We need a talking humanoid toy robot for children from four up. It should move about the floor as if it walks, arms swinging with the legs, turn its head, fire soft foam discs from its mouth, play music and ask number riddles. The child answers on a chest keypad: ten digits, an answer key, volume up and down, quiz, record, story and music. Eyes, ears and chest light up. It must work with our 38 kHz infrared remote and our refill discs, which are foam, 40 mm across, 5 mm thick, with a 16 mm hole.

We plan 120,000 a year. Keep it within 430 mm tall, 250 wide and 210 front to back, arms down, even in mid-step, and under 1.3 kg with batteries. The supply is 7.5 V from AA cells. Flat out it should do at least 0.15 m/s on hard floors and flat carpet, and steer. It should stand on an 8° slope facing up or down. The head turns at least 40° each way. It carries at least eight discs and throws them 0.8 m or more. Arms can be posed at shoulder and elbow and stay put. A child will force every joint, so they should slip or stop, not break: allow 15 N sideways on a hand and 50 N sideways on a foot. EN 71-1, EN 62115 and ASTM F963 apply. The batteries must need a tool, and the screw must stay with its cover.

We have our own moulding and assembly halls and a toolroom. Regular suppliers do stamping, die casting, turning, milling, springs, wire and cold-headed parts, extrusion, thermoforming, rubber, die cutting, circuit boards and prototype printing.

---

**What a child will do to it**

Three loads size the structure. At 1.3 kg the robot weighs 12.8 N, which its feet must carry and push. A 15 N sideways pull at the fist tip, 142 mm below the shoulder, is 2.1 Nm at the shoulder. A 50 N sideways pull at a sole, 168 mm below the hip, is 8.4 Nm at the hip. Joints that a child turns need friction, a clutch or a solid stop.

**Looking like a walk without balancing**

Real walking means lifting a foot. The hips are 86 mm apart and the soles about 65 mm wide, so the body would have to shift more than 10 mm sideways at every step, with driven hips and balance control. Dummy legs on one wheeled base would be simple, but nothing would swing. I put driven wheels in both soles and leave the legs passive. Pulsing the foot motors in turn makes steps; running both makes a glide; unequal running steers.

Each leg swings ±10° over 125 mm, which moves a foot ±22 mm. A link 15 mm behind hip and ankle makes a parallelogram, so the foot stays flat and the body upright. An acetal rocker in the pelvis sends one leg back as the other goes forward. Its arms are leaf springs of an estimated 22 N/mm, acting 16 mm from the hip axis: 2 × 22 × 16² = 11 Nm/rad, against about 8 N × 125 mm = 1 Nm/rad that the body's weight asks. If both legs are forced the same way, the leaves give until the links' shaft meets the ends of its slots. A rod from each leg turns a crank at the shoulder, so the arms need no motors.

**Foot drives**

Each foot has a size 130 motor and a 72:1 train of module 0.5 acetal gears. At 115 rpm a 28 mm tyre runs at 0.17 m/s. The rated 0.04 Nm per axle gives 0.04 / 0.014 = 2.9 N per foot. Carpet drag of a tenth of the weight is 1.3 N, so one foot can pull the robot alone. The train fits a case 18 mm wide, with wheels on both sides. A collar on the gear case lid surrounds the motor at its shaft end with less than 0.1 mm of play per side, which keeps the first mesh closed.

**Five cells, and where their weight goes**

Five AA cells in series give 7.5 V. Cells in the feet would lower the weight, but the gear cases fill the middle of the feet, and two doors and supply leads through moving ankles would follow. The chest front is taken by keypad and speaker. So the cells stand side by side in the back, 74 mm across, behind one door. They sit 45 mm behind the hip axis and pull the robot backward. A skid under each heel, 1.5 mm off the floor and reaching 57 mm behind the ankle, answers that.

**Hips and shoulders under a pull**

One 4.95 mm hardened shoulder bolt passes through both legs and the spine. At 50 N on a sole it sees 8,400 Nmm / 11.9 mm³ = 706 MPa, against roughly 900 MPa yield.

The arm's spindle is moulded with the inner arm shell. It is 10.2 mm across at its root around a 6.1 mm core: 2,130 / 91 mm³ = 23 MPa at 15 N, against about 40 MPa for ABS. Its corner at the arm's face is drawn sharp, though: a notch factor of 1.7 would use that margin up, so it needs a radius, and the crank's bore a chamfer to clear it. It continues inside the arm as a ribbed hub. A spring presses arm and crank together as a friction clutch of about 0.12 Nm. A level arm asks an estimated 0.04 Nm. At the elbow a squeezed O-ring gives friction and moulded faces stop the fold.

**Turning the head without stripping gears**

A worm and two spur stages give 792:1, so 9,000 rpm becomes about 68°/s unloaded. The worm holds the head, so a child's twist would go straight into the teeth. A sprung ring with twelve sloping teeth therefore slips at about 0.08 Nm. A lug stops the neck at ±45°. The neck post is hollow, with a 9.2 mm bore for the head's ten wires.

**Throwing a soft disc**

A spring plunger would need cocking before every shot. Two rollers would need a second drive and give no spin. One rubber roller, directly on a motor, faces a fixed rubber bumper across a 38.5 mm gap that squeezes the disc by 1.5 mm. At 7,800 rpm the 20 mm roller runs at 8.2 m/s, so the rolling disc leaves at half that, 4.1 m/s, and spins. From 0.32 m up it falls for 0.26 s: about 1.05 m without slip or drag.

Nine discs stack in a tube under the crown lid. A 156:1 worm drive turns a crank that pushes the lowest disc 19.5 mm, about 3 mm past first touch with the roller, and draws the slide back. A 2 N push at 10.5 mm is 0.021 Nm, of 0.04 rated.

**Seventeen keys in a thin chest**

Seventeen separate switches would all need soldering in line with the key holes. One silicone mat with a dome and a carbon pill per key closes gold combs on the board, returns the keys and keeps dust out. Stroke is 0.7 mm, at about 1 N.

A child couldn't tell eleven blank round keys apart, and print would wear under the fingers. So every key has its figure or symbol moulded 0.3 mm deep in its crown. The digits are 4.4 mm high, on a flat 5.9 mm across: 1 to 5 on the upper arc, 6 to 0 on the lower. Each round key is thus a piece of its own, and its fork keeps the figure upright.

**Shells and processes at 120,000 a year**

That volume pays for moulds, so shells are injection-moulded ABS, mostly with 1.7 mm walls, 1.5° draft outside and 0.8 mm lips at the seams. They close with 2.6 mm tapping screws in recessed wells; snaps would open to a child's fingers and break in repair. Colours are separate mouldings, so there is no paint to wear; most of the trims are heat-staked. Lenses are polycarbonate, gears and slides acetal, tyres and roller TPE. Axles are headed wire, contacts stamped and nickel plated, and discs and bumper die cut.

Motors, screws, O-rings, speaker, microphone, receiver and LEDs are bought. The battery door's screw runs in a steel nut, because it is opened often, and a clip keeps it in the door.

**Wires and order of assembly**

Two wires run down each leg with slack at hip and ankle. Board sockets with unlike pin-outs differ in series or number of ways, so a lamp plug cannot land on a motor output. Foot, feeder and launch motors each have a 0.35 A resettable fuse.

Legs are built on their feet, then bolted to the spine. Pelvis, arms and back follow, then the head with its neck drive, and then the chest. Cells, battery door, discs and crown lid go on last. Six screws from behind free the chest front for repair. The outer hip covers are cemented over the hip bolt, so a leg cannot be changed without breaking them.

**Check against the brief**

- Volume: the processes suit 120,000 a year; cavities, cycle times and assembly hours are still to be worked out.
- Size: met. 386 mm tall of 430, 220 wide of 250 over the forearm studs, 190 deep of 210 at full stride.
- Mass: budget 1,005 g; the drawn parts come to an estimated 1.14 kg. Under 1.3 kg, to be weighed.
- Supply and lights: met. Five cells give 7.5 V; two LEDs light the eyes, four the ears and three the chest. A 38 kHz receiver is fitted; the remote is to be tested with it. All 17 keys are there, with their figures and symbols. Music and riddles are still to be programmed and recorded.
- Speed: 0.17 m/s gliding on hard floors, of 0.15 asked, if the motors keep 8,280 of their unloaded 9,000 rpm. To be tested under load, there and on carpet; below 7,370 rpm they need more than the pulsed 6 V. Stepping is about half that, since the feet drive in turn. The gait and arm swing are to be tried. Steering is to be tested, as the toe rollers must scrub sideways. The skid's 1.5 mm clearance rules out deep carpet.
- Slope: estimated 9° backward and 16° forward; to be tested.
- Head: met, ±45° against 40°.
- Discs: nine carried of eight asked, met. Your refill discs have 1.5 mm play across and 1 mm in height. Throw to be tested.
- Posing: to be tested for wear of the friction faces.
- Hand and foot pulls: the bolt holds by the sum above; the spindle isn't shown to until its root is rounded. The spine's 3 mm web, which takes the same 8.4 Nm, is to be worked out, and ribbed if need be; the mouldings round bolt and spindle are to be tested.
- Forced joints: missed at the neck. The clutches slip, but a head twisted hard against its stop may damage its shell. Before release the head's floor, the neck's lug and the torso ribs that it meets must be strengthened until all three, as moulded, outlast the hardest twist of a child's two hands, still to be measured, against both stops; the standards' torque test comes on top. The stops at elbows and hips must also be worked out for a child's force.
- Standards: door and captive screw met; the rest to be tested.
- Also weak: spur wheels run on the worms with point contact, and the crown lid has no latch. A wear trial must show whether the wheels need slanting, hollowed teeth, and the lid needs a catch that a small hand opens but a fall doesn't. The model still has both these weaknesses, and its head floor, neck lug and torso ribs are not yet strengthened.

design.py (build123d, millimetres) builds the pieces and their assembly, and ends with product, the parts list, where each made piece names the folder of its shop programs. Its other words: bodies: what moves as one, the first standing still; joins: how the copies of a body hold; joints: a tree, each at 0 in the pose drawn; stops: copies that meet at the end of a range; loops: pins that close a linkage; couples: gears, screws, belts and cables; followers: pushed along until they touch; rolls: how it runs on the floor; springs: their two ends; cables: drawn only; order: each copy with the way it comes from, and how far; show: about six seconds of the product at work; set: formed after fitting; along: threaded on before the wire is fixed; pushed: stays until it is moved on; yearly: how many are made in a year; spec: the ratings, loads, sizes and flows of such a product; turn: leaves its place by turning; drives: what moves each axis; tools: tool points with their payload. Part 1 of 5:

FILE: design.py
"""Talking humanoid toy robot with a keypad and a foam disc launcher."""
from bisect import bisect
from functools import cache
from itertools import accumulate
from math import acos, asin, atan2, copysign, cos, degrees, dist, hypot, pi, radians, sin, sqrt, tan

from build123d import *


X, Y, Z = Vector(1, 0, 0), Vector(0, 1, 0), Vector(0, 0, 1)  # the robot faces -y; its left side is +x

# ---------------------------------------------------------------- mouldings
WALL, LIP, LAP = 1.7, 0.8, 0.8  # shell wall, and the lip of its seam
CASE_WALL = 1.5  # gear cases
SKIN_DRAFT, DRAFT, PIN_DRAFT = 1.5, 0.8, 0.6
BOSS_D, PILOT_D, CLEAR_D, WELL_D, SEAT = 5.2, 2.08, 2.9, 5.4, 1.6  # for 2.6 mm tapping screws
PEG_D, STAKE_D, STAKE_H, TRIM_GAP = 2.4, 4.0, 1.0, 0.12  # heat stakes of the trims

# ---------------------------------------------------------------- drives
MODULE, BACKLASH, MESH_PLAY = 0.5, 0.05, 0.1
PINION_Z, WHEEL_Z, AXLE_Z, CRANK_Z, NECK_Z = 12, 36, 32, 52, 88  # teeth
WHEEL_W, PINION_W, LONG_W, LONG_JOURNAL = 2.5, 4.0, 13.5, 7.2  # a compound gear's wheel and pinion; the long one overall, and its journal
STAGE = MODULE * (PINION_Z + WHEEL_Z) / 2 + MESH_PLAY
PIN_D, PIVOT_D, GEAR_PIN_L, CRANK_PIN_L, ANKLE_PIN_L, LINK_SHAFT_L = 2.0, 3.0, 16, 10, 40, 90
PRESS, ABS_PRESS, RUN = 0.05, 0.02, 0.12  # a bore under its steel pin in acetal and in ABS, and over it
STRETCH, LAUNCH_STRETCH = 0.03, 0.08  # of a rubber tyre on its rim; at full speed the launch roller loses 0.03 of it
WORM_D, WORM_FROM, WORM_TO, WORM_LEAD = 5.0, 2.2, 14.2, pi * MODULE  # pitch diameter, and its ends from the motor's face
WORM_STAGE = (WORM_D + MODULE * WHEEL_Z) / 2 + MESH_PLAY
MOTOR_D, MOTOR_FLATS, MOTOR_L, MOTOR_SHAFT = 20, 15, 25, 9.5  # size 130 can
MOTOR_TAG = (3.2, -28.2)
WORM_MOTOR_Y, WORM_CASE_H, WORM_CASE_R, WORM_CASE_END = 10.2, 9.1, 11.8, 36.9
WASHER_D, WASHER_T = 12, 0.8

# ---------------------------------------------------------------- the pose
HIP_POSE = {1: 2, -1: -2}  # forward, left and right
SHOULDER_POSE = {1: -44, -1: 8}
ELBOW_POSE = {1: 59, -1: 14}
STRIDE, ELBOW_RANGE, ELBOW_PLAY, NECK_RANGE, LID_RANGE = 10, 60, 4.3, 45, 100
SHOULDER_RANGE = {1: (-183.8, 126), -1: (-168, 155.5)}

# ---------------------------------------------------------------- foot: origin on the floor under the ankle
LEG_X, HIP_Z, ANKLE_Z = 43, 168, 43
LEG_L = HIP_Z - ANKLE_Z
FOOT_WIDEST, FOOT_N = -30, (2.8, 2.7)
FOOT = [(z, w, front, back, FOOT_N) for z, w, front, back in
        [(6, 31.6, -89.2, 50.5), (22, 30.8, -88, 47.3), (33, 29, -84.5, 41), (41, 26, -76, 33), (48, 21.5, -55, 28), (53, 16.5, -41, 24)]]
SOLE_Z, SOLE_FLOOR, SOLE_TOP, BUMPER_TOP, BUMPER_BACK = 2, 3.5, 8, 27, -62
SOLE = [(SOLE_Z, 31.3, -88.7, 49.4, FOOT_N), (SOLE_TOP, 32.4, -90, 51, FOOT_N)]
SOLE_ROOM = [(SOLE_FLOOR, 29.1, -85.6, 47.6, FOOT_N), (32, 29.6, -86.1, 48.1, FOOT_N)]
BUMPER = [(-100, 5), (BUMPER_BACK + 1.5, 5), (BUMPER_BACK - 1.5, BUMPER_TOP, 7), (-100, BUMPER_TOP)]
BAND_LOW, BAND_WALL = 21, 1.6
BAND = [(-110, -9), (-110, 36), (-66, 36, 40), (-42, 39, 14), (-24, BAND_LOW, 16), (12, BAND_LOW, 40), (40, 32, 20), (70, 32), (70, -9)]
INSTEP_IN, INSTEP_WALL, DECK_Z = 0.8, 1.5, 37
INSTEP = [(-110, -5), (-110, 52), (-35, 52, 3), (-24, DECK_Z, 3), (22, DECK_Z, 3), (27, 41, 3), (70, 41), (70, -5)]  # under the shin
SOLE_SCREWS, SOLE_JOINT = [(x, y) for x in (-19, 19) for y in (-46, 1)], 13
FOOT_WIRE, FOOT_WIRE_D = (15, -13), 8  # passes a two-way JST PH plug
TOE_HOLE, TOE_HOLE_D = (-80, 13), 4.4  # (y, z), on the inner side
SKID_Z, SKID_TIP, SKID_HALF, SKID_DRAFT = 1.5, (57, 3.2), 5.5, 5  # the skid keeps the robot from tipping backward: its height over the floor, its tip (y, z), half width and draft
SKID = [(45, 2.3), (52, SKID_Z, 2), (56, SKID_Z, 0.8), (56.9, 2.4, 1), SKID_TIP, (51.2, 4.2, 1), (51.1, SOLE_TOP), (49, SOLE_TOP), (48.5, 2.3)]  # ramped both ways under the heel
FOOT_CASE_X, TRAIN_Z, GEAR_STEP, GEAR_X, FOOT_MOTOR_X = 9, 16.5, 3.2, -6.6, -1.5
MOTOR_COLLAR, COLLAR_OPEN = 4, 4.5  # how far the lid grips the can, and where its collar opens for the first gear
TYRE_D, RIM_D, TYRE_W, WHEEL_WEB, ROLLER_D, AXLE_L = 28, 22, 7, 4.7, 14, 33
WHEEL_X, WHEEL_L = FOOT_CASE_X + 0.3, TYRE_W + 1.2
AXLE, ROLLER = (24, TYRE_D / 2), (-62, ROLLER_D / 2)  # (y, z)
AXLE_GEAR_X = GEAR_X + 3 * GEAR_STEP + 0.3
LAST_Y = AXLE[0] - sqrt((MODULE * (PINION_Z + AXLE_Z) / 2 + MESH_PLAY) ** 2 - (TRAIN_Z - AXLE[1]) ** 2)
FOOT_MOTOR, *FOOT_GEARS = [(LAST_Y - k * STAGE, TRAIN_Z) for k in (3, 2, 1, 0)]
FOOT_CASE = [(-68, SOLE_FLOOR, 3), (35, SOLE_FLOOR, 3), (35, 23, 6), (23, DECK_Z - INSTEP_WALL, 4), (-36, DECK_Z - INSTEP_WALL, 4), (-52, 14, 4), (-68, 14, 3)]
FOOT_CASE_SCREWS = [(-43, 11), (-4.8, 29.6), (7.4, 29.6)]
LINK_Y, LINK_W, LINK_T, LINK_END = 15, 6.5, 4, 8  # the link that keeps the foot level
LINK_WEB, LINK_FLANGE, LINK_HIGH, LINK_EYE = 1.8, 1.6, 10, 10  # its H section and its upper eye
TOWER = [(-5, 33.8), (LINK_Y + 5, 33.8), (LINK_Y + 5, ANKLE_Z + 5, 4.5), (-5, ANKLE_Z + 5, 4.5)]

# ---------------------------------------------------------------- leg: origin on the hip axis, in the leg's seam
THIGH = [(-62, -24, 21, -19, 23, 2.3), (-46, -24, 22, -20, 21, 2.3), (-32, -24.5, 24.5, -22.5, 19.5, 2.3), (-15, -25, 25, -26.5, 18.5, 2.3),
         (0, -24, 24, -28, 16.5, 2.3), (11, -21, 21, -27, 12.8, 2.3), (22, -14, 14, -21, 6.5, 2.3)]
SHIN = [(-136, -57, 39, -32, 32, 2.9), (-112, -52, 36, -30.5, 31, 2.9), (-95, -42, 31, -26, 28, 2.7), (-78, -31.5, 26, -22.5, 25.5, 2.5),
        (-65, -29, 24.5, -22.5, 27, 2.4), (-58, -28.5, 24, -22, 26.5, 2.4), (-54.5, -25.5, 22, -20, 24, 2.35), (-53, -22, 19.5, -17.5, 21.5, 2.3)]
THIGH_TOP = 19
HEM = [(-70, -105.5), (-44, -110.5, 40), (-16, -131, 30), (14, -131, 30), (50, -117), (50, THIGH_TOP), (-9, THIGH_TOP), (-11, 11.5), (-70, 11.5)]
LEG_SCREWS = [(-16.5, -46, 11), (-28, -98, 18), (23.5, -103, 13)]  # (y, z, pilot depth)
KNEE_LINE, CREASE, SHIN_LINE = -65, 0.65, [(16, -96), (19, -120)]
HORN_Y, ROD_X, ROD_W, ROD_T, ROD_PIN_D = -16, 35.5, 5, 3, 4  # the arm rod's pin on the leg
HIP_FACE, HIP_HEAD_X = -28.2, 2.5
HUB_X, HUB_D, HUB_BORE, HUB_CORE = LEG_X + HIP_FACE - 0.03, 9, 5, 4.3  # the spine's two hubs are cored, then reamed
HUB_SEATS = [(0, HUB_BORE), (LINK_Y, HUB_BORE - 0.03)]  # the hip pin slides in, and the links' shaft is pressed
HIP_WASHER, HIP_WELL = (9, 5.2, 0.8), 13  # a wave washer damps each hip; the well takes a 7 mm socket
HIP_PIN_D, HIP_PIN_HEAD, HIP_SOCKET, HIP_THREAD = 4.95, (9, 3), (3, 2), (4, 0.7, 8)  # one pin carries both legs; its end is M4
HIP_PIN_L = 2 * (LEG_X + HIP_HEAD_X + HIP_WASHER[2] + 0.05)  # from its head to the shoulder that sets the wave washers
HIP_NUT, HIP_NUT_WASHER = (7, 3.2, 5), (9, 4.3, 0.8)  # ISO 10511 and ISO 7089, M4
HIP_COVER = [(30, 3), (15, -8, 12), (8, -20, 8), (-2, -21, 4), (-10, -30, 8), (-40, -34), (-40, -12), (-20, -9, 4), (-6, 15, 4), (30, 18)]
HIP_COVER_T, HIP_PEGS = 1.6, {1: [(8.5, -10, 7.5), (8.5, 10, 7.5)], -1: [(-20, -7, -21), (-20, 7, -21)]}
CALF = (-3, -100, 15, 23)  # y, z and half sizes of the oval
CALF_CENTRE, CALF_PEGS = (6.5, 13), [(23.5, CALF[0], CALF[1] + z) for z in (-7, 7)]

# ---------------------------------------------------------------- pelvis and torso
PELVIS = [(136, 13, -10, 10, 2.4), (141, 27, -22, 22, 2.6), (152, 43, -31, 31, 2.9), (168, 54.5, -35.5, 35.5, 3), (184, 57.5, -36.5, 36, 2.9), (194, 55, -36.5, 35, 2.7), (202, 45, -33, 31, 2.5)]
CROTCH_Z = 137.5
LEG_HOLE = [(70, 201), (48.5, 178.5, 60), (31.5, 159.5, 60), (15.5, 146, 8), (14, 125), (70, 125)]
WAIST = [(-70, 100), (-70, 194.4), (-30, 195), (-2, 200), (2, 200), (30, 195), (70, 194.4), (70, 100)]  # (y, z) under the waist seam
WAIST_HOLE = {1: (42, 29), -1: (30, 29)}  # half width and depth, front and rear
WAIST_SCREWS = [(x, 17, 204.3) for x in (-38, 38)]  # the back is screwed to two lugs of the pelvis
WAIST_PEGS, WAIST_EAR = [(x, 201) for x in (-28, 28)], (-28.5, -19.5, 8)  # and the chest pegged into two ears: front, back and size
PELVIS_SCREWS, SPINE_SCREWS, SPINE_TOP, SPINE_BACK = [(-8.5, 190.5), (8.5, 190.5)], (-12, 12), 36.3, 21
ROCKER_ARM, ROCKER_T, ROCKER_FLOAT, BALL_D, BALL_SOCKET = 27, 4, 0.26, 6.2, 6.3  # the rocker floats along its pivot as the legs swing
ROCKER_LEAF = (5.4, 2.2, 3.6)  # its arms are leaf springs, stiff enough to hold the body over the feet: depth at root and tip, and width
ROCKER_HUB, ROCKER_ROOT = 4.5, 9  # its hub's radius, and where its arms begin
ROCKER_FRONT = HORN_Y - ROCKER_T / 2 - 0.04
SHIELD = [(0, 206.2), (12, 204.8, 24), (24.5, 196.5, 2), (23, 181, 30), (10, 161, 14), (0, 156.5, 8)]
BEZEL = [(0, 182.5, 6), (11, 186.5, 3), (15.5, 181.5, 3), (3.6, 164.5, 3.5)]
BEZEL_W, BELT_PROUD = 2.3, (1.7, 2.9, 5)  # shield, bezel and the ridge of the triangle
RIDGE_FALL, PINHOLE_D = 3, 1.5  # the triangle falls away from its ridge by so many degrees
SHIELD_PEGS, TRIANGLE_PEGS = [(x, -35.5, 199) for x in (-12, 12)], [(x, -33, 180.3) for x in (-8.3, 8.3)]
RECEIVER = (0, -32, 173)  # infrared receiver behind the triangle

CHEST = [(190, 42, -35, 33, 2.4), (203, 48.5, -43.5, 39, 2.4), (216, 52.3, -51.5, 43, 2.3), (240, 54.3, -57, 46, 2.3), (256, 52.5, -55.5, 45, 2.3),
         (264, 49, -52.5, 43, 2.3), (270, 44.5, -48.3, 40.5, 2.3), (275, 38, -41.5, 36.5, 2.2), (278.5, 31, -32, 31, 2.1)]
KEYPAD_Y, COLLAR_R, COLLAR_TOP = -48.5, 34, 283.2
SHOULDER_Z, SOCKET_R, SOCKET_BEAD, SOCKET_END = 256.5, 26.4, 28.7, 59.6
TORSO_SCREWS = [(s * x, z, depth) for s in (-1, 1) for x, z, depth in [(50.3, 272, 17), (50.3, 241, 17), (47.8, 222, 17)]]
SOUND_TOPS, SOUND_PITCH, SOUND_W, SOUND_LOW = (212.3, *[214.3] * 5, 212.3), 3.8, 1.9, 208.8
KEY_D, KEY_TOP, KEY_FLANGE, KEY_PLAY, KEY_TRAVEL = 8.4, -51.5, 0.6, 0.2, 0.7
KEY_FORK, KEY_RIB, KEY_FORK_TURN = (4.9, 6.3, 3.4), 1.0, 40  # a fork on each round key straddles a rib of the panel: root, tip and width
PILL_D, PILL_T, DOME_R = 3, 0.5, 4.55
AIR_W, AIR_DEPTH = 1.2, 0.3  # air channels under the mat
ROUND_KEYS = [(s * x, z) for x, z in [(24.3, 252.4), (12.9, 260.4), (23.5, 240.6), (12.1, 249.5)] for s in (-1, 1)] + [(0, 263.4), (0, 253), (0, 234.2)]
SHAPED_KEYS = {  # centre and outline of the robot's left one
    "volume": ((6.8, 241.2), [(-4.2, 5.6, 0.9), (2, 2.8, 8), (5.6, -4.2, 0.9), (0.6, -5.2, 0.9), (-0.9, -1.8, 4), (-4.2, 0.2, 0.9)]),
    "inner mode": ((7.2, 226.6), [(-4.4, 0.4, 0.9), (-1.4, 1.9, 4), (0.2, 5.2, 0.9), (5.2, 4.6, 0.9), (2.6, -1.8, 8), (-3.8, -4.9, 0.9)]),
    "outer mode": ((18, 224.6), [(-1.2, 7, 0.9), (4.6, 7, 0.9), (3.4, -1.4, 12), (-1.4, -7.8, 0.9), (-5.7, -3.6, 0.9), (-2.4, 0.8, 10)])}
KEY_SPOTS = ROUND_KEYS + [(s * x, z) for (x, z), _ in SHAPED_KEYS.values() for s in (-1, 1)]
ROUND_FIGURES = ("one", "five", "two", "four", "six", "zero", "seven", "nine", "three", "eight", "answer")  # in the order of ROUND_KEYS: 1 to 5 on the upper arc, 6 to 0 on the lower
FIGURE_W, FIGURE_AT = 0.6, {"volume": (0.6, 0.2), "inner mode": (1.5, 1.3), "outer mode": (1, 3)}  # width of a stroke, and the symbol's middle on the robot's left key
FIGURES = {  # lines through (u, v), as seen from the front
    "one": [[(-0.9, 1.1), (0, 1.9), (0, -1.9)]],
    "two": [[(-1.1, 1.9), (1.1, 1.9), (1.1, 0), (-1.1, 0), (-1.1, -1.9), (1.1, -1.9)]],
    "three": [[(-1.1, 1.9), (1.1, 1.9), (1.1, -1.9), (-1.1, -1.9)], [(-0.6, 0), (1.1, 0)]],
    "four": [[(-1.1, 1.9), (-1.1, 0), (1.1, 0)], [(1.1, 1.9), (1.1, -1.9)]],
    "five": [[(1.1, 1.9), (-1.1, 1.9), (-1.1, 0), (1.1, 0), (1.1, -1.9), (-1.1, -1.9)]],
    "six": [[(1.1, 1.9), (-1.1, 1.9), (-1.1, -1.9), (1.1, -1.9), (1.1, 0), (-1.1, 0)]],
    "seven": [[(-1.1, 1.9), (1.1, 1.9), (-0.4, -1.9)]],
    "eight": [[(-1.1, 1.9), (1.1, 1.9), (1.1, -1.9), (-1.1, -1.9), (-1.1, 1.9)], [(-1.1, 0), (1.1, 0)]],
    "nine": [[(1.1, 0), (-1.1, 0), (-1.1, 1.9), (1.1, 1.9), (1.1, -1.9), (-1.1, -1.9)]],
    "zero": [[(-1.1, 1.9), (1.1, 1.9), (1.1, -1.9), (-1.1, -1.9), (-1.1, 1.9)]],
    "answer": [[(-1.5, 0), (-0.5, -1.3), (1.6, 1.4)]],
    "plus": [[(-1.1, 0), (1.1, 0)], [(0, -1.1), (0, 1.1)]],
    "minus": [[(-1.1, 0), (1.1, 0)]],
    "question": [[(-1.1, 1.05), (-1.1, 1.9), (1.1, 1.9), (1.1, 0.4), (0, 0.4), (0, -0.65)], [(0, -1.8), (0, -1.9)]],
    "ring": [[(1.2, 0.5), (0.5, 1.2), (-0.5, 1.2), (-1.2, 0.5), (-1.2, -0.5), (-0.5, -1.2), (0.5, -1.2), (1.2, -0.5), (1.2, 0.5)]],
    "book": [[(-1.6, 1.1), (0, 0.8), (1.6, 1.1), (1.6, -1.1), (0, -1.4), (-1.6, -1.1), (-1.6, 1.1)], [(0, 0.8), (0, -1.4)]],
    "note": [[(-0.7, -1.5), (0.4, -1.5), (0.4, 1.7), (1.5, 0.9)], [(-0.7, -1.1), (0.4, -1.1)]]}
KEY_BOARD_Y, BOARD_T, MAT_T = -40, 1.6, 1.0
KEY_BOARD = [(0, 268.3), (17, 267.5, 3), (26, 264, 3), (33.5, 248, 3), (33.5, 226, 3), (25, 217, 3), (0, 217)]
KEY_BOARD_SCREWS = [(s * x, z) for x, z in [(21.8, 261.4), (28.3, 231.5)] for s in (-1, 1)]
ARC = [(0, 275), (16, 273.4), (30, 266.3), (37.3, 256), (41, 248), (44.5, 243.3), (43.2, 238.3), (39, 236.3), (35.3, 240), (34.3, 249), (28, 260.2), (16, 267.6), (0, 270)]
ARC_PROUD, ARC_RIBS, ARC_BACK = 2.0, 26, [(0, -42.6), (31, -42.6), (38, -41.6), (43, -36.8), (70, -36.8), (70, -20), (0, -20)]
ARC_PEGS = [(s * x, y, z) for x, y, z in [(35, -38, 253), (12, -39.3, 271.3)] for s in (-1, 1)]
CHEST_LAMPS = [(-39.6, -32, 241.8), (39.6, -32, 241.8), (0, -36.5, 272)]
SPEAKER, SPEAKER_D, SPEAKER_RIM, SPEAKER_SCREW = (0, -33.5, 215), 36, 2, (21, 210.5)
PACK, PACK_Y = (43, 196, 275.5), 53.2  # battery housing: half width, bottom, top, and its face
BAY, BAY_FLOOR, CELL_Y, CELL_PITCH, CELL_D, CELL_L = (37.6, 210.5, 268), 37.7, 45, 14.8, 14.3, 50.3  # five AA cells, IEC LR6
CELLS, BAY_WALL = list(zip(range(-2, 3), (1, -1, 1, -1, 1))), 1.5  # place in cell pitches, and whether the minus end is up
DOOR_T, DOOR_SCREW_Z, DOOR_HOOKS, DOOR_SWING = 1.5, 271.6, (-CELL_PITCH, CELL_PITCH), 12
DOOR_SCREW, DOOR_NECK, DOOR_CLIP = (2.5, 0.45, 8), (1.9, 5), (4.5, 0.5)  # captive M2.5 screw, its neck, and the DIN 6799 clip on it
DOOR_NUT, DOOR_NUT_Y = (5, 2, 2), 49.1  # ISO 4032 M2.5, and its seat
NUT_BLOCK_Y, NUT_LUG, NUT_LUG_HEAD = DOOR_NUT_Y - 2.6, (3.05, 4.15, 3, 2), (1.6, 0.6)  # two lugs are staked over the nut: from and to x, width and height as moulded; from x and height as staked
CONTACT_T, CONTACT_TOP, CONTACT_GAP, DIMPLE_D, DIMPLE_H = 0.4, 49.5, 0.9, 2.6, 1.0  # each plate ends a gap short of the next cell's place
CONTACT_LEG, CONTACT_TAB, CONTACT_R, END_LEG = 3, 3, 0.5, -4.4  # its leg is bent over under the bay's floor
GROOVE_W, GROOVE_LIP = 1.0, 2.6  # the plates slide into grooves of the bay's end walls
CELL_SPRING, CELL_SPRING_L = (5.6, 0.5), BAY[2] - BAY[1] - 2 * CONTACT_T - DIMPLE_H - CELL_L  # outside and wire; it sits round a dimple, and bears inside the 7 mm flat of an LR6
BRIDGES = [(-1.5, 1), (0.5, 1), (-0.5, -1), (1.5, -1)]  # place in cell pitches, and top or bottom
TERMINALS = [(-2, -1), (2, 1)]  # plus, minus
SWITCH, SWITCH_HOLES, SWITCH_THROW = (-19, 46, 204.3), 15, 3
MAIN_BOARD_Y = 29.4
MAIN_BOARD = (-32, 32, 211, 265)
SOCKETS = {"battery": (-20.8, 215.5), "right foot": (-13, 215), "speaker": (-5.5, 215), "receiver": (3, 215), "chest": (12.4, 215), "left foot": (20.8, 215),
           "keys": (-28, 238), "microphone": (-19, 261), "right lamps": (-12.2, 261), "left lamps": (-6.5, 261), "feeder": (0.6, 261), "launcher": (9.2, 261),
           "neck": (17, 261)}  # on the main board; those of the head have two ways, and pass the neck post
PLUG_SERIES = {"XH": (2.5, 7), "EH": (2.5, 6), "PH": (2, 6), "ZH": (1.5, 4.5), "PicoBlade": (1.25, 4.2)}  # JST, and Molex PicoBlade: pitch and the socket's height
PLUGS = {"battery": ("XH", 2), "left foot": ("PH", 2), "right foot": ("PH", 2), "neck": ("PH", 2), "feeder": ("EH", 2), "launcher": ("EH", 2),
         "left lamps": ("ZH", 2), "right lamps": ("ZH", 2), "speaker": ("ZH", 3), "microphone": ("PicoBlade", 2), "receiver": ("PicoBlade", 3),
         "chest": ("PH", 3), "keys": ("PH", 9)}  # series and ways; only sockets with the same pin-out take the same plug
KEY_SOCKET, LAMP_PADS = (0, 239.5), (9, 1.4)
MAIN_BOARD_SCREWS = [(x, z) for z in (215, 261) for x in (-28, 28)]

# neck drive
POST_D, POST_KEY, POST_SEAT, POST_BORE, POST_JOURNAL, POST_FLANGE, POST_HEX, POST_END = 15, 3, 13, 9.2, 16, 26, 9.5, 262.3
NECK_GEAR_Z, NECK_GEAR_W, CLUTCH_TEETH, CLUTCH_T, NECK_SPRING_Z = 267, 3, 12, 1.6, 279.4
CLUTCH_FLANK, CLUTCH_LAND, NECK_PLAY, NECK_CLIP = 35, 0.6, 0.05, (12, 23, 1.3)  # the clip is DIN 6799: groove, outside and thickness
NECK_RING_D, NECK_COLLAR = 16.6, 1.9  # the drive's lid bears both the post and the pinion, in collars of this height
NECK_SPRING, NECK_LUG, NECK_LUG_W, NECK_STOP_T = (18, 1.0), 18.5, 9, 2.4  # the spring's outside and wire
NECK_STOP_X = (NECK_LUG + NECK_LUG_W / 2 + 0.2) * sin(radians(NECK_RANGE))
NECK_WORM_X, NECK_WORM_Z = 15, 254.5
NECK_PINION_X = NECK_WORM_X - WORM_STAGE - STAGE
NECK_WORM = (NECK_WORM_X, -sqrt((MODULE * (PINION_Z + NECK_Z) / 2 + NECK_PLAY) ** 2 - NECK_PINION_X ** 2), NECK_WORM_Z)
NECK_CASE_SCREWS, NECK_MOUNTS, NECK_MOUNT_Z = [(7, -6.5), (13.6, 13), (-25, 13.6)], (-6, 6), -14.4

# shoulder clutch
CRANK_R, CRANK_X, CRANK_T, SLEEVE_D, SPINDLE_D, SPRING_L, RIB_X = 11, 38.8, 2.4, 13, 8, 7.5, 41.5
SPINDLE_ROOT, SPINDLE_CORE, SPINDLE_HUB, SPINDLE_RIB = 10.2, (3.8, 7.6), 12, 1.2  # the cored spindle thickens through the sleeve, and runs on as a ribbed hub inside the arm
SHOULDER_SPRING, SHOULDER_BOX = (11.2, 1.2), 8.7  # outside and wire; half the height of the box that takes a pull on the arm

# ---------------------------------------------------------------- arm: origins on the shoulder and elbow axes, in the seams
ARM_X, ARM_FACE, UPPER_L, FORE_X = 83, -22.5, 53, 5
UPPER_ARM = [(-66, -14.5, 14.5, -9.7, 18.8, 2.2), (-52, -15, 15, -9.7, 19.2, 2.2), (-38, -18, 18, -12, 20.2, 2.2), (-28, -20.5, 20.5, -17, 20.7, (2.3, 2.1)),
             (-17, -22.5, 22.5, -29, 20.7, (2.7, 1.95)), (-4, -23, 23, -36, 20, (3, 1.9)), (8, -21.3, 21.3, -36, 18.2, (3, 1.9)), (19, -12.5, 12.5, -34, 9.6, (3, 1.9))]
ARM_TOP, ARM_SCREWS, CAP_SCREW_Z, CAP_SEAT = 17.5, [(0, -30, 17)], 11.5, 1.1
KNUCKLE_R, TONGUE_W, JOURNAL_D, RING_CORD = 9.7, 13, 7, 2  # the elbow, with its friction ring
ELBOW_SEAT = FORE_X - TONGUE_W / 2 - RING_CORD * 0.8  # squeezes the ring by a fifth, less the tongue's side play
CAP_R, CAP_CROWN, CAP_X, CAP_WALL = 25.6, 80, -3, 1.4
CAP_BAND = (4, 0.4)  # along its inner edge: width and height
CAP_EDGE = [(-30, 6), (-17, -15, 16), (-5, -25, 9), (30, 15), (30, 40), (-30, 40)]
FOREARM = [(-87, -5, 5, -5, 7, 2.2), (-81, -12, 12, -9, 12.3, 2.2), (-68, -19, 19, -17, 16.3, 2.2), (-48, -22.5, 22.5, -22.5, 17.2, 2.3), (-30, -19.5, 19.5, -19.5, 16.2, 2.3), (-11, -14.5, 14.5, -14.5, 14.5, 2.1)]
FOREARM_TIP, CUFF_R, CUFF_H = -86, 16.3, 4.6
CUFF = [(-40, -36), (-14, -50, 25), (-3, -70, 60), (3, -95), (-40, -95)]
FOREARM_SCREWS = [(0, -21, 13), (0, -35, 15)]
TRIM, TRIM_STUD, TRIM_PEGS = (-52, 13, 25), 8, [(13, 0, z) for z in (-47.5, -57)]  # centre z and half sizes
FIST_X = -8.5
FIST = [(-90, -7, 7, -6, 4, 2.4), (-86, -12, 12, -11, 6.5, 2.5), (-78, -16, 15, -15, 8, 2.7), (-68, -17, 16, -16, 9, 2.7), (-58, -15.5, 15, -14, 9, 2.4), (-46, -11, 11, -9, 7, 2.3)]
FIST_ENDS, FIST_WALL, FIST_SCREWS, FINGER_LINES = (-89, -47), 1.6, (-64, -75), (-7.5, 0, 7.5)
THUMB = ((-9.7, -12.5, -68), 6.5)

# ---------------------------------------------------------------- head
HEAD_HALF = [(0, 274, 378, -53, 47), (20, 277, 377, -51, 45.5), (35, 285, 374.5, -46, 42), (46, 294, 371.5, -39, 37), (54, 303, 368, -32, 32)]  # x, bottom, top, back, front
HEAD = [(s * x, *sizes, 2.15, 2.15) for s, rows in ((-1, HEAD_HALF[:0:-1]), (1, HEAD_HALF)) for x, *sizes in rows]
CHIN_Z, HEAD_END, EAR_Z, EAR_HOLE = 285, 52, 335.5, 56
HEAD_SCREWS = [(s * x, z, 20) for s in (-1, 1) for x, z in [(43, 351), (40.5, 302)]]
EYE, EYE_D, EYE_LAMP_Y = (26.6, 346), 24, -31.5
EYE_RINGS, EYE_POCKETS, EYE_POCKET, RELIEF = [(0, 3), (4, 4.7), (5.5, 6.2), (7, 7.7)], 8, (9, 11.2, 28), 0.3  # from and to radius; a pocket's degrees
MOUTH, MIC, MIC_D = (24.3, 318.6, 325.8), (0, -39.5, 305.8), 6
CHEEK_Y = -36  # the mouth's side walls reach back to here
PANEL = [(0, 358.5), (27, 359, 14), (41, 378), (41, 400)]
PANEL_PROUD, TURRET_R, TURRET_TOP = 1.5, 25, 379.5
STRIP = [(0, -28.6), (15, -26.8), (26.5, -20.8), (32, -12), (29, -10.6), (23.3, -17.6), (14, -22.8), (0, -25)]
STRIP_STEM, STRIP_PROUD, STRIP_RIBS = (5.2, -26.5, -19), 1.3, 24
STRIP_PEGS, STRIP_LAMPS = [(x, -19, 365.5) for x in (-24.6, 24.6)], [(x, -24.6, 363.5) for x in (-14.5, 14.5)]
LID_R, LID_TOP, LID_HINGE, LID_KNUCKLE = 26, 386, (36.5, 381.5), 4.8
LID_NOTCH = (11, 1.4, 1.8)  # for a fingernail: half width, height and depth
LID_THROAT = 1.7
COLLAR_BEAD, COLLAR_FACE, LENS_R, LENS_END, LENS_RIBS, GRILLE_R, EAR_LAMP_Y = 34.5, 56.5, 25.6, 68, 64, 17.5, 19
EAR_LUG, GRILLE_PEG = (5, 1.8), (9, 2.2)  # two lugs key the collar into the head's seam: width and height; a peg clocks the grille: place and size
LED_D, LAMP_BOARD, LAMP_BOARD_T = 3, (-3.2, 10.8, -3, 3), 1.0

# launcher
DISC_D, DISC_HOLE, DISC_T, DISCS, MAGAZINE_Y, MAGAZINE_R, LANE_R = 40, 16, 5, 9, 7, 20.85, 20.75
TRACK_Z, TRACK_T, ROOF_Z, ROOF_T = 319, 1.6, 325, 1.6
TRACK = [(-14, 46.5, 4), (14, 46.5, 4), (34, 27, 4), (38.5, 12.5), (47.5, 12.5), (47.5, 10.5), (40.3, 10.5), (40.3, -26, 4), (26, -39.5, 10), (0, -43.5, 60), (-26, -39.5, 4), (-33, -26, 4), (-37, 0, 4), (-40.3, 10.5), (-47.5, 10.5), (-47.5, 12.5), (-38.5, 12.5), (-34, 27, 4)]
TRACK_SCREWS, TRACK_EAR = [(-17, 34), (17, 34), (-27.5, -28), (27.5, -31.5)], (43.3, 10.5, 12.5)
PANEL_SCREWS, PANEL_JOINT = [(x, 14) for x in (-28, 28)], 362
NIP, NIP_Y, LAUNCH_D, LAUNCH_HUB = DISC_D - 1.5, -16, 20, 10
LAUNCH_FLANGE = (15, 0.9)  # under the roller
LAUNCH = (NIP / 2 + LAUNCH_D / 2, NIP_Y)
LAUNCH_MOTOR_Z, LAUNCH_CLAMP = 328.8, (LAUNCH[0], NIP_Y + 13.6)
FEEDER_WORM, FEEDER_CRANK_Y, THROW, CRANK_PIN_D = (-17, 13, 301.2), 8.3, 10.5, 3.4
FEEDER_CRANK = (FEEDER_WORM[0] + WORM_STAGE + sqrt((MODULE * (PINION_Z + CRANK_Z) / 2 + MESH_PLAY) ** 2 - (FEEDER_WORM[1] - FEEDER_CRANK_Y) ** 2), FEEDER_CRANK_Y)
FEEDER_CASE_SCREWS, FEEDER_MOUNTS = [(7, -6.5), (13.6, 13), (-22, -10.4)], [(15.5, 26), (-9, -15.8)]
PUSHER_W, PUSHER_L, KEEL_W, YOKE_Z = 14, 19.5, 3, 314
PUSHER_Y = MAGAZINE_Y + DISC_D / 2 + 1.5  # drawn back, its face is clear of the stack, so that the next disc drops


# ---------------------------------------------------------------- shapes that the pieces are built from
def rod(a, b, d, d2=None):
    """A round bar from a to b, d across at a and d2 at b."""
    a, b = Vector(a), Vector(b)
    plane, length = Plane(a, z_dir=b - a), (b - a).length
    return Solid.make_cone(d / 2, d2 / 2, length, plane) if d2 and d2 != d else Solid.make_cylinder(d / 2, length, plane)


def boss(tip, way, d, length, draft=PIN_DRAFT):
    """A boss or a core pin: d across at its tip, and growing by its draft along way."""
    return rod(tip, Vector(tip) + way * length, d, d + 2 * length * tan(radians(draft)))


def brick(x0, x1, y0, y1, z0, z1):
    return Solid.make_box(abs(x1 - x0), abs(y1 - y0), abs(z1 - z0), Plane((min(x0, x1), min(y0, y1), min(z0, z1))))


def slab(way, a, b, size=900):
    """All that lies between a and b along way."""
    plane = Plane(way * a, z_dir=way)
    return Solid.make_box(size, size, b - a, Plane(plane.from_local_coords((-size / 2, -size / 2, 0)), plane.x_dir, way))


def turned(profile, way=Z, at=(0, 0, 0)):
    """A profile of (radius, height[, corner radius]) turned about way; its seam lies aslant, off every parting."""
    plane = Plane(at, z_dir=way)
    out = plane.x_dir * cos(radians(215)) + plane.y_dir * sin(radians(215))
    return Solid.revolve(Face(Plane(at, out, out.cross(way)) * outline(profile)), 360, Axis(at, way))


def outline(points, inset=0.0, smooth=False):
    """A closed outline through (u, v) or (u, v, corner radius), drawn in by inset; smooth: one curve through them."""
    ps, n = [Vector(*p[:2]) for p in points], len(points)
    hand = copysign(1, sum(a.cross(b).Z for a, b in zip(ps, ps[1:] + ps[:1])))
    ways = [(ps[(k + 1) % n] - ps[k]).normalized() for k in range(n)]
    if smooth:
        return Wire([Edge.make_spline([p + Z.cross(ways[k - 1] + ways[k]).normalized() * hand * inset for k, p in enumerate(ps)], periodic=True)])
    corners = []
    for k, p in enumerate(ps):
        a, b = ways[k - 1], ways[k]
        p, bend = p + Z.cross(a + b) * (hand * inset / (1 + a.dot(b))), atan2(a.cross(b).Z, a.dot(b))
        if len(points[k]) < 3:
            corners.append((p,))
            continue
        r = max(points[k][2] - inset * copysign(1, bend * hand), 0.2)
        leg = r * tan(abs(bend) / 2)
        corners.append((p - a * leg, p + (b - a).normalized() * r * (1 / cos(bend / 2) - 1), p + b * leg))
    edges = []
    for c, following in zip(corners, corners[1:] + corners[:1]):
        edges += [Edge.make_three_point_arc(*c)] if len(c) > 1 else []
        edges += [Edge.make_line(c[-1], following[0])] if (c[-1] - following[0]).length > 1e-6 else []
    return Wire(edges)


def prism(plane, points, a, b, draft=0.0, inset=0.0, smooth=False):
    """The outline at a along the plane's normal, drawn on to b and narrowing by its draft."""
    first = plane.offset(a) * outline(points, inset, smooth)
    if not draft:
        return Solid.extrude(Face(first), plane.z_dir * (b - a))
    return Solid.make_loft([first, plane.offset(b) * outline(points, inset + abs(b - a) * tan(radians(draft)), smooth)], ruled=True)


def along_x(points, x0, x1, draft=0.0, inset=0.0, smooth=False):
    return prism(Plane.YZ, points, x0, x1, draft, inset, smooth)


def along_y(points, y0, y1, draft=0.0, inset=0.0, smooth=False):
    return prism(Plane.XZ, points, -y0, -y1, draft, inset, smooth)


def along_z(points, z0, z1, draft=0.0, inset=0.0, smooth=False):
    return prism(Plane.XY, points, z0, z1, draft, inset, smooth)


def rect(u0, u1, v0, v1, r=None):
    return [(u, v, r) if r else (u, v) for u, v in ((u0, v0), (u1, v0), (u1, v1), (u0, v1))]


def hexagon(flats, u=0.0, v=0.0):
    """With a corner on the first axis."""
    return [(u + flats / sqrt(3) * cos(k * pi / 3), v + flats / sqrt(3) * sin(k * pi / 3)) for k in range(6)]


def both(half):
    """A symmetric outline from its right half."""
    return [*half, *((-p[0], *p[1:]) for p in half[::-1] if p[0])]


def flipped(points):
    return [(-p[0], *p[1:]) for p in points[::-1]]


def oval(u, v, half_u, half_v, n=2.0):
    return [(u + half_u * copysign(abs(cos(t)) ** (2 / n), cos(t)), v + half_v * copysign(abs(sin(t)) ** (2 / n), sin(t))) for t in (radians(11.25 + 22.5 * k) for k in range(16))]


def one(shape):
    """The solid that a boolean leaves."""
    return max(shape.solids(), key=lambda s: s.volume)


def common(shape, *others):
    """What the shapes share."""
    for other in others:
        solids = shape.intersect(other).solids()
        shape = solids[0] if len(solids) == 1 else Compound(list(solids))
    return shape


def arch(x, y0, y1, high, n, way):
    """Half a section at x: y0 to y1 wide on the parting, rising to high; n is 2 for an ellipse and more for a fuller one. It leans in by the draft."""
    y, half = (y0 + y1) / 2, (y1 - y0) / 2
    lean = min(tan(radians(SKIN_DRAFT)) * abs(high), half / 2)
    turns = [k * pi / 120 for k in range(121)]
    rise = [abs(sin(t)) ** (2 / n) if 0 < k < 120 else 0 for k, t in enumerate(turns)]
    fine = [(y + (half - lean * r) * copysign(abs(cos(t)) ** (2 / n), cos(t)), high * r) for t, r in zip(turns, rise)]
    run = [0, *accumulate(dist(a, b) for a, b in zip(fine, fine[1:]))]
    spots = [(bisect(run, s := run[-1] * k / 12) - 1, s) for k in range(1, 12)]
    inner = [[a + (b - a) * (s - run[i]) / (run[i + 1] - run[i]) for a, b in zip(fine[i], fine[i + 1])] for i, s in spots]
    step = run[-1] / 12
    return [Vector(x, *p) for p in (fine[0], *inner, fine[-1])], [Vector(0, -lean, w * high).normalized() * step for w in (1, -1)]


def row_curve(row, side, past):
    """One side of a row with a skirt past the parting (side 1 or -1), or both sides as one curve (side 0)."""
    x, y0, y1, z0, z1, n0, n1 = row
    if not side:
        above, below = arch(x, y0, y1, z1, n1, 1)[0], arch(x, y0, y1, z0, n0, -1)[0][::-1]
        return Wire([Edge.make_spline(below[5:-1] + above[:-1] + below[:5], periodic=True, parameters=list(range(25)))])
    points, (leave, arrive) = arch(x, y0, y1, z1 if side > 0 else z0, n1 if side > 0 else n0, side)
    points = [points[0] - leave * past, *points, points[-1] + arrive * past]
    curve = Edge.make_spline(points, [leave, arrive], parameters=[-past, *range(13), 12 + past], scale=False)
    return Wire([curve, Edge.make_line(points[-1], points[0])])


def even(rows, count):
    """Rows at even steps, on curves that pass through the given ones and never overshoot them."""
    steps = [hypot(b[0] - a[0], max(abs(v - u) for u, v in zip(a[1:5], b[1:5]))) for a, b in zip(rows, rows[1:])]
    rates = [[(v - u) / h for u, v in zip(a, b)] for a, b, h in zip(rows, rows[1:], steps)]
    slopes = [rates[0], *([2 * p * q / (p + q) if p * q > 0 else 0 for p, q in zip(a, b)] for a, b in zip(rates, rates[1:])), rates[-1]]
    out = []
    for i in range(count):
        s, k = i * sum(steps) / (count - 1), 0
        while k < len(steps) - 1 and s > steps[k]:
            s, k = s - steps[k], k + 1
        t, h = s / steps[k], steps[k]
        out.append([(1 + 2 * t) * (1 - t) ** 2 * a + t * (1 - t) ** 2 * h * p + t * t * (3 - 2 * t) * b + t * t * (t - 1) * h * q
                    for a, b, p, q in zip(rows[k], rows[k + 1], slopes[k], slopes[k + 1])])
    return out


def body(rows, at, wall=0.0, side=0, count=13):
    """A smooth solid along at's X through rows (x, y0, y1, z0, z1, n below, n above), its skin set in by wall. Half bodies reach a little past the parting, z = 0."""
    rows = even(rows, count)
    sections = []
    for k, row in enumerate(rows):
        a, b = rows[max(k - 1, 0)], rows[min(k + 1, count - 1)]
        sizes = [row[i] + wall * min(hypot(1, (b[i] - a[i]) / (b[0] - a[0])), 2.5) * (1 if i % 2 else -1) for i in range(1, 5)]
        sections.append(at * row_curve((row[0], *sizes, *row[5:]), side, 1.3 + wall / 8))
    return Solid.make_loft(sections)


def limb(rows, wall=0.0, side=0, count=13):
    """An upright body that parts at x = 0, through rows (z, front y, back y, inner x, outer x, n)."""
    return body([(z, -back, -front, inner, outer, *(n if isinstance(n, tuple) else (n, n))) for z, front, back, inner, outer, n in rows], Plane((0, 0, 0), Z, X), wall, side, count)


def trunk(rows, wall=0.0, side=0, count=13, widest=0.0):
    """An upright body that parts at y = widest, through rows (z, half width, front y, back y, n); side 1 is its front."""
    return body([(z, -w, w, widest - back, widest - front, *(n if isinstance(n, tuple) else (n, n))) for z, w, front, back, n in rows], Plane((0, widest, 0), Z, -Y), wall, side, count)


def between(way, axis, low, high):
    """All between low and high along axis, narrowing along way by the draft: it closes a half shell's ends."""
    drop = tan(radians(DRAFT))
    return prism(Plane((0, 0, 0), way, way.cross(axis)), [(-25, low - 25 * drop), (80, low + 80 * drop), (80, high - 80 * drop), (-25, high + 25 * drop)], -450, 450)


def seam(skin, way, lipped):
    """What is cut from a half shell at its parting: all beyond it but a lip, or all beyond it and the lip's rebate."""
    if lipped:
        return slab(way, -60, 0).cut(*(Solid.extrude(face, way * -LAP) for face in skin(WALL - LIP).intersect(Plane((0, 0, 0), z_dir=way)).faces()))
    return slab(way, -60, 0).fuse(common(skin(WALL - LIP - 0.08), slab(way, -0.5, LAP)))


def notch(at, axis, way, d, a, b):
    """Half a bearing hole from a to b along axis: round toward way, open toward the parting."""
    r, plane = d / 2, Plane(Vector(at) + axis * a, way, axis)
    mouth = Wire.make_polygon([(0, r), (-4, r + 0.1), (-4, -r - 0.1), (0, -r)], close=False).edges()
    return Solid.extrude(Face(plane * Wire([Edge.make_three_point_arc((0, -r), (r, 0), (0, r)), *mouth])), axis * (b - a))


def core_pin(mouth, way, d, depth, lead=0.4):
    """A drafted hole, d across at its chamfered mouth."""
    return turned([(0, -0.2), (d / 2 + lead + 0.2, -0.2), (d / 2, lead), (d / 2 - depth * tan(radians(PIN_DRAFT)), depth), (0, depth)], way, mouth)


def seat_hole(mouth, way, d, depth):
    """A straight seat for a steel pin, with its lead-in."""
    return turned([(0, -0.2), (d / 2 + 0.5, -0.2), (d / 2, 0.3), (d / 2, depth), (0, depth)], way, mouth)


def tapered_seat(mouth, way, d, depth, land=2.8):
    """A deep seat for a steel pin: d across on the land at its far end, and drafted from there to its mouth."""
    r = d / 2 + (depth - land) * tan(radians(PIN_DRAFT))
    return turned([(0, -0.2), (r + 0.45, -0.2), (r, 0.25), (d / 2, depth - land), (d / 2, depth), (0, depth)], way, mouth)


def screw_boss(tip, way, length=60):
    """The boss that a screw taps into, from its tip along way."""
    return boss(tip, way, BOSS_D, length)


def pilot(tip, way, depth=8):
    return core_pin(tip, way, PILOT_D, depth, 0.3)


def well(tip, way, length=60, d=WELL_D):
    """The tube that carries a recessed screw to its boss."""
    return boss(tip, way, d + 2.4, length)


def well_bore(tip, way, length=60, d=WELL_D, hole=CLEAR_D, seat=SEAT):
    return turned([(0, -0.2), (hole / 2, -0.2), (hole / 2, seat), (d / 2, seat), (d / 2 + length * tan(radians(PIN_DRAFT)), seat + length), (0, seat + length)], way, tip)


def stake(seat, way, length, staked=True):
    """A trim's peg: from the seat behind the shell out along way, with its head as heat-staked, or as moulded."""
    r, head, slope = PEG_D / 2, STAKE_D / 2, tan(radians(PIN_DRAFT))
    stud = STAKE_H * (head / r) ** 2
    end = [(0, -STAKE_H), (head, -STAKE_H), (head, 0), (r, 0)] if staked else [(0, -stud), (r - stud * slope, -stud)]
    return turned([*end, (r + length * slope, length), (0, length)], way, seat)


def stake_pad(seat, way):
    return boss(seat, way, STAKE_D + 1, 14)


def stake_hole(seat, way):
    return boss(Vector(seat) - way * 0.2, way, PEG_D + 0.15, 16)


def cut(*tools):
    """Takes these shapes from the piece that is being built."""
    add(list(tools), mode=Mode.SUBTRACT)


def overlay(skin, window, proud, under=TRIM_GAP):
    """A trim that lies on a skin: what the window shows of it, standing proud."""
    return one(common(skin(-proud), window).cut(skin(-under)))


def pegs(skin, seats, way, reach, staked):
    """The pegs of a trim, ending inside it."""
    ends = [max(skin(-reach).find_intersection_points(Axis(seat, way)), key=lambda hit: hit[0].dot(way)) for seat in seats]
    return [stake(seat, way, 16, staked).split(Plane(point, z_dir=normal * normal.dot(way)), Keep.BOTTOM) for seat, (point, normal) in zip(seats, ends)]


def lamp_socket(seat, way):
    return boss(seat, way, 5.4, 14)


def lamp_hole(seat, way, depth=18):
    return boss(Vector(seat) - way * 0.2, way, LED_D + 0.08, depth) if depth > 6 else rod(Vector(seat) - way * 0.2, Vector(seat) + way * depth, LED_D + 0.08)


def teeth(count):
    """A spur gear's involute outline, with a tooth on +x."""
    pitch, pressure = MODULE * count / 2, radians(20)
    base, tip, root = pitch * cos(pressure), pitch + MODULE, pitch - 1.25 * MODULE
    roll = lambda r: tan(acos(min(base / r, 1))) - acos(min(base / r, 1))
    half = lambda r: (pi * MODULE / 2 - BACKLASH) / (2 * pitch) + roll(pitch) - roll(r)
    spot = lambda r, k, hand: Vector(r * cos(2 * pi * k / count + hand * half(r)), r * sin(2 * pi * k / count + hand * half(r)))
    edges = []
    for k in range(count):
        flanks = [[spot(r, k, hand) for r in (root, pitch - 0.1, tip)] for hand in (-1, 1)]
        edges += [Edge.make_three_point_arc(*flanks[0]), Edge.make_line(flanks[0][2], flanks[1][2]),
                  Edge.make_three_point_arc(*flanks[1][::-1]), Edge.make_line(flanks[1][0], spot(root, k + 1, -1))]
    return Face(Wire(edges))


def meshed(a, count_a, turn_a, b, count_b):
    """The turn at which the gear at b meshes with the one at a."""
    toward = degrees(atan2(b[1] - a[1], b[0] - a[0]))
    return toward + 180 - 180 / count_b - (turn_a - toward) * count_a / count_b


def facing(at, way, across=None):
    """The place of a part whose own z points along way."""
    return Plane(origin=at, x_dir=across, z_dir=way).location

# ---------------------------------------------------------------- gears, pins and bought parts
def make_pinion():
    with BuildPart() as part:
        extrude(teeth(PINION_Z), PINION_W)
        cut(seat_hole((0, 0, 0), Z, PIN_D - PRESS, 9))
    return part.part


def make_compound_gear():
    with BuildPart() as part:
        extrude(teeth(WHEEL_Z), WHEEL_W)
        extrude(teeth(PINION_Z), WHEEL_W + PINION_W)
        cut(seat_hole((0, 0, 0), Z, PIN_D + RUN, 9))
    return part.part


def make_long_gear():
    """A compound gear whose pinion stands out of its case on a journal."""
    with BuildPart() as part:
        extrude(teeth(WHEEL_Z), WHEEL_W)
        add(boss((0, 0, LONG_W - PINION_W), -Z, LONG_JOURNAL, LONG_W - PINION_W - 1))
        extrude(teeth(PINION_Z), LONG_W)
        cut(tapered_seat((0, 0, LONG_W), -Z, PIN_D + RUN, LONG_W + 0.1))
    return part.part


def make_axle_gear():
    with BuildPart() as part:
        extrude(teeth(AXLE_Z), WHEEL_W)
        add(boss((0, 0, PINION_W), -Z, 5.5, 2))
        cut(seat_hole((0, 0, 0), Z, PIN_D - PRESS, 9))
    return part.part


def make_worm():
    """Single start, right-handed; z runs out from the motor's face."""
    r, flank = WORM_D / 2, tan(radians(20))
    tip, root, gap = r + MODULE, r - 1.25 * MODULE, WORM_LEAD / 4
    groove = Face(Wire.make_polygon([(at, 0, s * (gap + (at - r) * flank)) for at, s in ((root, -1), (tip + 0.1, -1), (tip + 0.1, 1), (root, 1))]))
    turn = Solid.sweep(groove, Wire([Edge.make_helix(WORM_LEAD, WORM_LEAD, r)]), is_frenet=True)
    with BuildPart() as part:
        add(turned([(0, WORM_FROM), (tip, WORM_FROM), (tip, WORM_TO), (0, WORM_TO)]))
        for k in range(3, 10):
            cut(Pos(0, 0, k * WORM_LEAD) * turn)
        cut(seat_hole((0, 0, WORM_FROM), Z, PIN_D - PRESS, WORM_TO))
    return part.part


def make_pin(d, length):
    """A plain pin, to the sizes of ISO 2338."""
    with BuildPart() as part:
        Cylinder(d / 2, length, align=(Align.CENTER, Align.CENTER, Align.MIN))
        chamfer(part.edges().filter_by(GeomType.CIRCLE), d / 10)
    return part.part


def make_axle():
    """Knurled where the wheels and the gear are pressed on; its ends stop the wheels."""
    with BuildPart() as part:
        Cylinder(PIN_D / 2, AXLE_L)
        chamfer(part.edges().filter_by(GeomType.CIRCLE), 0.2)
    return part.part


def make_stub_pin():
    """Knurled at the end that is pressed into ABS."""
    return make_pin(PIN_D, GEAR_PIN_L)


def make_crank_pin():
    """Knurled where it is pressed into the feeder's lid."""
    return make_pin(PIN_D, CRANK_PIN_L)


def make_ankle_pin():
    """Knurled where it is pressed into the gear case's tower."""
    return make_pin(PIVOT_D, ANKLE_PIN_L)


def make_link_shaft():
    """Knurled in the middle, where it is pressed into the spine."""
    return make_pin(HUB_BORE, LINK_SHAFT_L)


def hip_pin_profile(end_d):
    """From the tip to the crown, with the threaded end at this diameter."""
    r, (head, high), (d, pitch, length), shoulder = HIP_PIN_D / 2, HIP_PIN_HEAD, HIP_THREAD, -HIP_PIN_L
    blank = d / 2 - 0.325 * pitch
    thread = [(end_d / 2, shoulder - length), (end_d / 2, shoulder - pitch)] if end_d == d else []
    return [(0, shoulder - length), *thread, (blank, shoulder - (pitch if thread else length)), (blank, shoulder), (r, shoulder), (r, 0), (head / 2 - 0.2, 0), (head / 2, 0.2), (head / 2, high - 0.3), (head / 2 - 0.3, high), (0, high)]


def make_hip_pin():
    """A shoulder bolt through both legs and the spine."""
    (flats, depth), high = HIP_SOCKET, HIP_PIN_HEAD[1]
    with BuildPart() as part:
        add(turned(hip_pin_profile(HIP_THREAD[0])))
        cut(along_z(hexagon(flats), high - depth, high))
    return part.part


def make_ring(outer, bore, thick):
    """A plain washer, or a wave washer drawn flat at its working height."""
    with BuildPart() as part:
        Cylinder(outer / 2, thick, align=(Align.CENTER, Align.CENTER, Align.MIN))
        Hole(bore / 2)
    return part.part


def make_washer():
    return make_ring(WASHER_D, CLEAR_D, WASHER_T)


def make_nut(d, flats, hex_high, high):
    with BuildPart() as part:
        add(along_z(hexagon(flats), 0, hex_high))
        Cylinder(flats / 2 - 0.2, high, align=(Align.CENTER, Align.CENTER, Align.MIN))
        Hole(d / 2)
    return part.part


def make_clip(groove, outer, thick):
    """DIN 6799."""
    with BuildPart() as part:
        Cylinder(outer / 2, thick, align=(Align.CENTER, Align.CENTER, Align.MIN))
        Hole(groove / 2)
        cut(brick(0, outer, -0.43 * groove, 0.43 * groove, -1, 2))
    return part.part


def pan_head(shank):
    with BuildPart() as part:
        add(turned([*shank, (2.45, 0), (2.45, 1.25), (1.65, 2.16), (0, 2.16)]))
        with Locations((0, 0, 2.16)):
            Box(2.6, 0.6, 2.2, mode=Mode.SUBTRACT)
            Box(0.6, 2.6, 2.2, mode=Mode.SUBTRACT)
    return part.part


def make_door_screw():
    """The clip on its neck keeps it in the door."""
    (d, _, length), (neck, free) = DOOR_SCREW, DOOR_NECK
    return pan_head([(0, -length), (d / 2 - 0.25, -length), (d / 2, 0.25 - length), (d / 2, -free), (neck / 2, -free), (neck / 2, 0)])


def make_screw(length):
    """Pan-head tapping screw, 2.6 mm."""
    return pan_head([(0, -length), (0.25, -length), (1.3, 2.08 - length), (1.3, 0)])


def motor_outline(play=0.0):
    """The can's section, its flats toward y."""
    r, flat = MOTOR_D / 2 + play, MOTOR_FLATS / 2 + play
    x = sqrt(r * r - flat * flat)
    return Wire([Edge.make_three_point_arc((x, -flat), (r, 0), (x, flat)), Edge.make_line((x, flat), (-x, flat)),
                 Edge.make_three_point_arc((-x, flat), (-r, 0), (-x, -flat)), Edge.make_line((-x, -flat), (x, -flat))])


def motor_cup(place, z0, z1, play, draft=PIN_DRAFT):
    """A cradle or its pocket round a motor at place: play at z0, and more by the draft at z1."""
    return Solid.make_loft([place * Pos(0, 0, z) * motor_outline(play + abs(z - z0) * tan(radians(draft))) for z in (z0, z1)], ruled=True)


def make_motor():
    with BuildPart() as part:
        extrude(Face(motor_outline()), MOTOR_L, dir=-Z)
        add([rod((0, 0, 0), (0, 0, 1.6), 6), rod((0, 0, -MOTOR_L), (0, 0, -MOTOR_L - 2), 10)])
        add([brick(s * MOTOR_TAG[0] - 0.8, s * MOTOR_TAG[0] + 0.8, -0.2, 0.2, -MOTOR_L - 1, MOTOR_TAG[1]) for s in (-1, 1)])
        cut(rod((0, 0, 2), (0, 0, -MOTOR_L), PIN_D + 0.04))
    return part.part


def make_motor_shaft():
    with BuildPart() as part:
        add(rod((0, 0, 0.05 - MOTOR_L), (0, 0, MOTOR_SHAFT), PIN_D))
    return part.part


def make_spring(outer, wire, length):
    with BuildPart() as part:
        Cylinder(outer / 2, length, align=(Align.CENTER, Align.CENTER, Align.MIN))
        Hole(outer / 2 - wire)
    return part.part


# ---------------------------------------------------------------- foot, the same left and right but for the sole
@cache
def foot_skin(wall):
    return trunk(FOOT, wall, widest=FOOT_WIDEST, count=11)


@cache
def instep_skin(wall):
    return common(foot_skin(INSTEP_IN + wall), along_x(INSTEP, -50, 50, inset=wall))


def wheel_windows():
    return [along_z(rect(s * (FOOT_CASE_X + 0.6), s * (WHEEL_X + WHEEL_L + 1.1), y - half, y + half, 1), SOLE_Z - 1, SOLE_FLOOR + 1) for s in (-1, 1) for y, half in ((AXLE[0], 10.5), (ROLLER[0], 7.2))]


@cache
def skid_width(low):
    return along_z(rect(-SKID_HALF, SKID_HALF, 40, 90), SOLE_TOP + 1, low, SKID_DRAFT)


def sole():
    """The left one."""
    tray = lambda rows: trunk(rows, widest=FOOT_WIDEST, count=2)
    with BuildPart() as part:
        add(tray(SOLE))
        add(common(foot_skin(-0.6), along_x(BUMPER, -50, 50)))
        cut(tray(SOLE_ROOM))
        add(common(along_x(SKID, -9, 9), skid_width(0)))
        add([well((x, y, SOLE_JOINT), -Z, SOLE_JOINT - SOLE_Z - 1) for x, y in SOLE_SCREWS])
        for s in (-1, 1):
            for x, y in ((29.1, -36), (28.7, -8)):  # ribs that centre the band
                step = [(s * u, z) for u, z in ((21, 0), (30.4, 0), (30.4, SOLE_TOP - 0.1), (x, SOLE_TOP - 0.1), (x - 0.1, 13), (21, 13))]
                add(common(along_z(rect(s * 22, s * 31, y - 0.6, y + 0.6), 12, SOLE_Z + 1, -DRAFT), along_y(step, y - 2, y + 2)))
            add([along_z(rect(s * (FOOT_CASE_X + 0.2), s * (FOOT_CASE_X + 1.4), y - 4, y + 4), 6.5, SOLE_Z + 1) for y in (-38, -5)])  # and the gear case
        cut(*wheel_windows(), *(well_bore((x, y, SOLE_JOINT), -Z, 14) for x, y in SOLE_SCREWS), boss((-10, *TOE_HOLE), -X, TOE_HOLE_D - 0.2, 20))
    return part.part


def make_left_sole():
    return sole()


def make_right_sole():
    return mirror(sole(), Plane.YZ)


def band_notch():
    return along_x(BUMPER, -50, 50, inset=-0.2)


def make_foot_band():
    with BuildPart() as part:
        add(common(foot_skin(0), along_x(BAND, -50, 50), slab(Z, SOLE_TOP, 60)))
        cut(foot_skin(BAND_WALL))
        cut(band_notch())
    return part.part


def make_foot_upper():
    with BuildPart() as part:
        add(instep_skin(0))
        cut(instep_skin(INSTEP_WALL))
        cut(along_x(BAND, -50, 50))
        add([common(screw_boss((x, y, SOLE_JOINT), Z), instep_skin(WALL / 2)) for x, y in SOLE_SCREWS])
        cut(*(pilot((x, y, SOLE_JOINT), Z, 20) for x, y in SOLE_SCREWS))
        cut(along_z(rect(-FOOT_CASE_X - 0.2, FOOT_CASE_X + 0.2, TOWER[0][0] - 0.2, TOWER[1][0] + 0.2), DECK_Z - 3, DECK_Z + 3), rod((*FOOT_WIRE, DECK_Z - 3), (*FOOT_WIRE, DECK_Z + 3), FOOT_WIRE_D))
    return part.part


FOOT_MOTOR_AT = facing((FOOT_MOTOR_X, *FOOT_MOTOR), -X, Z)
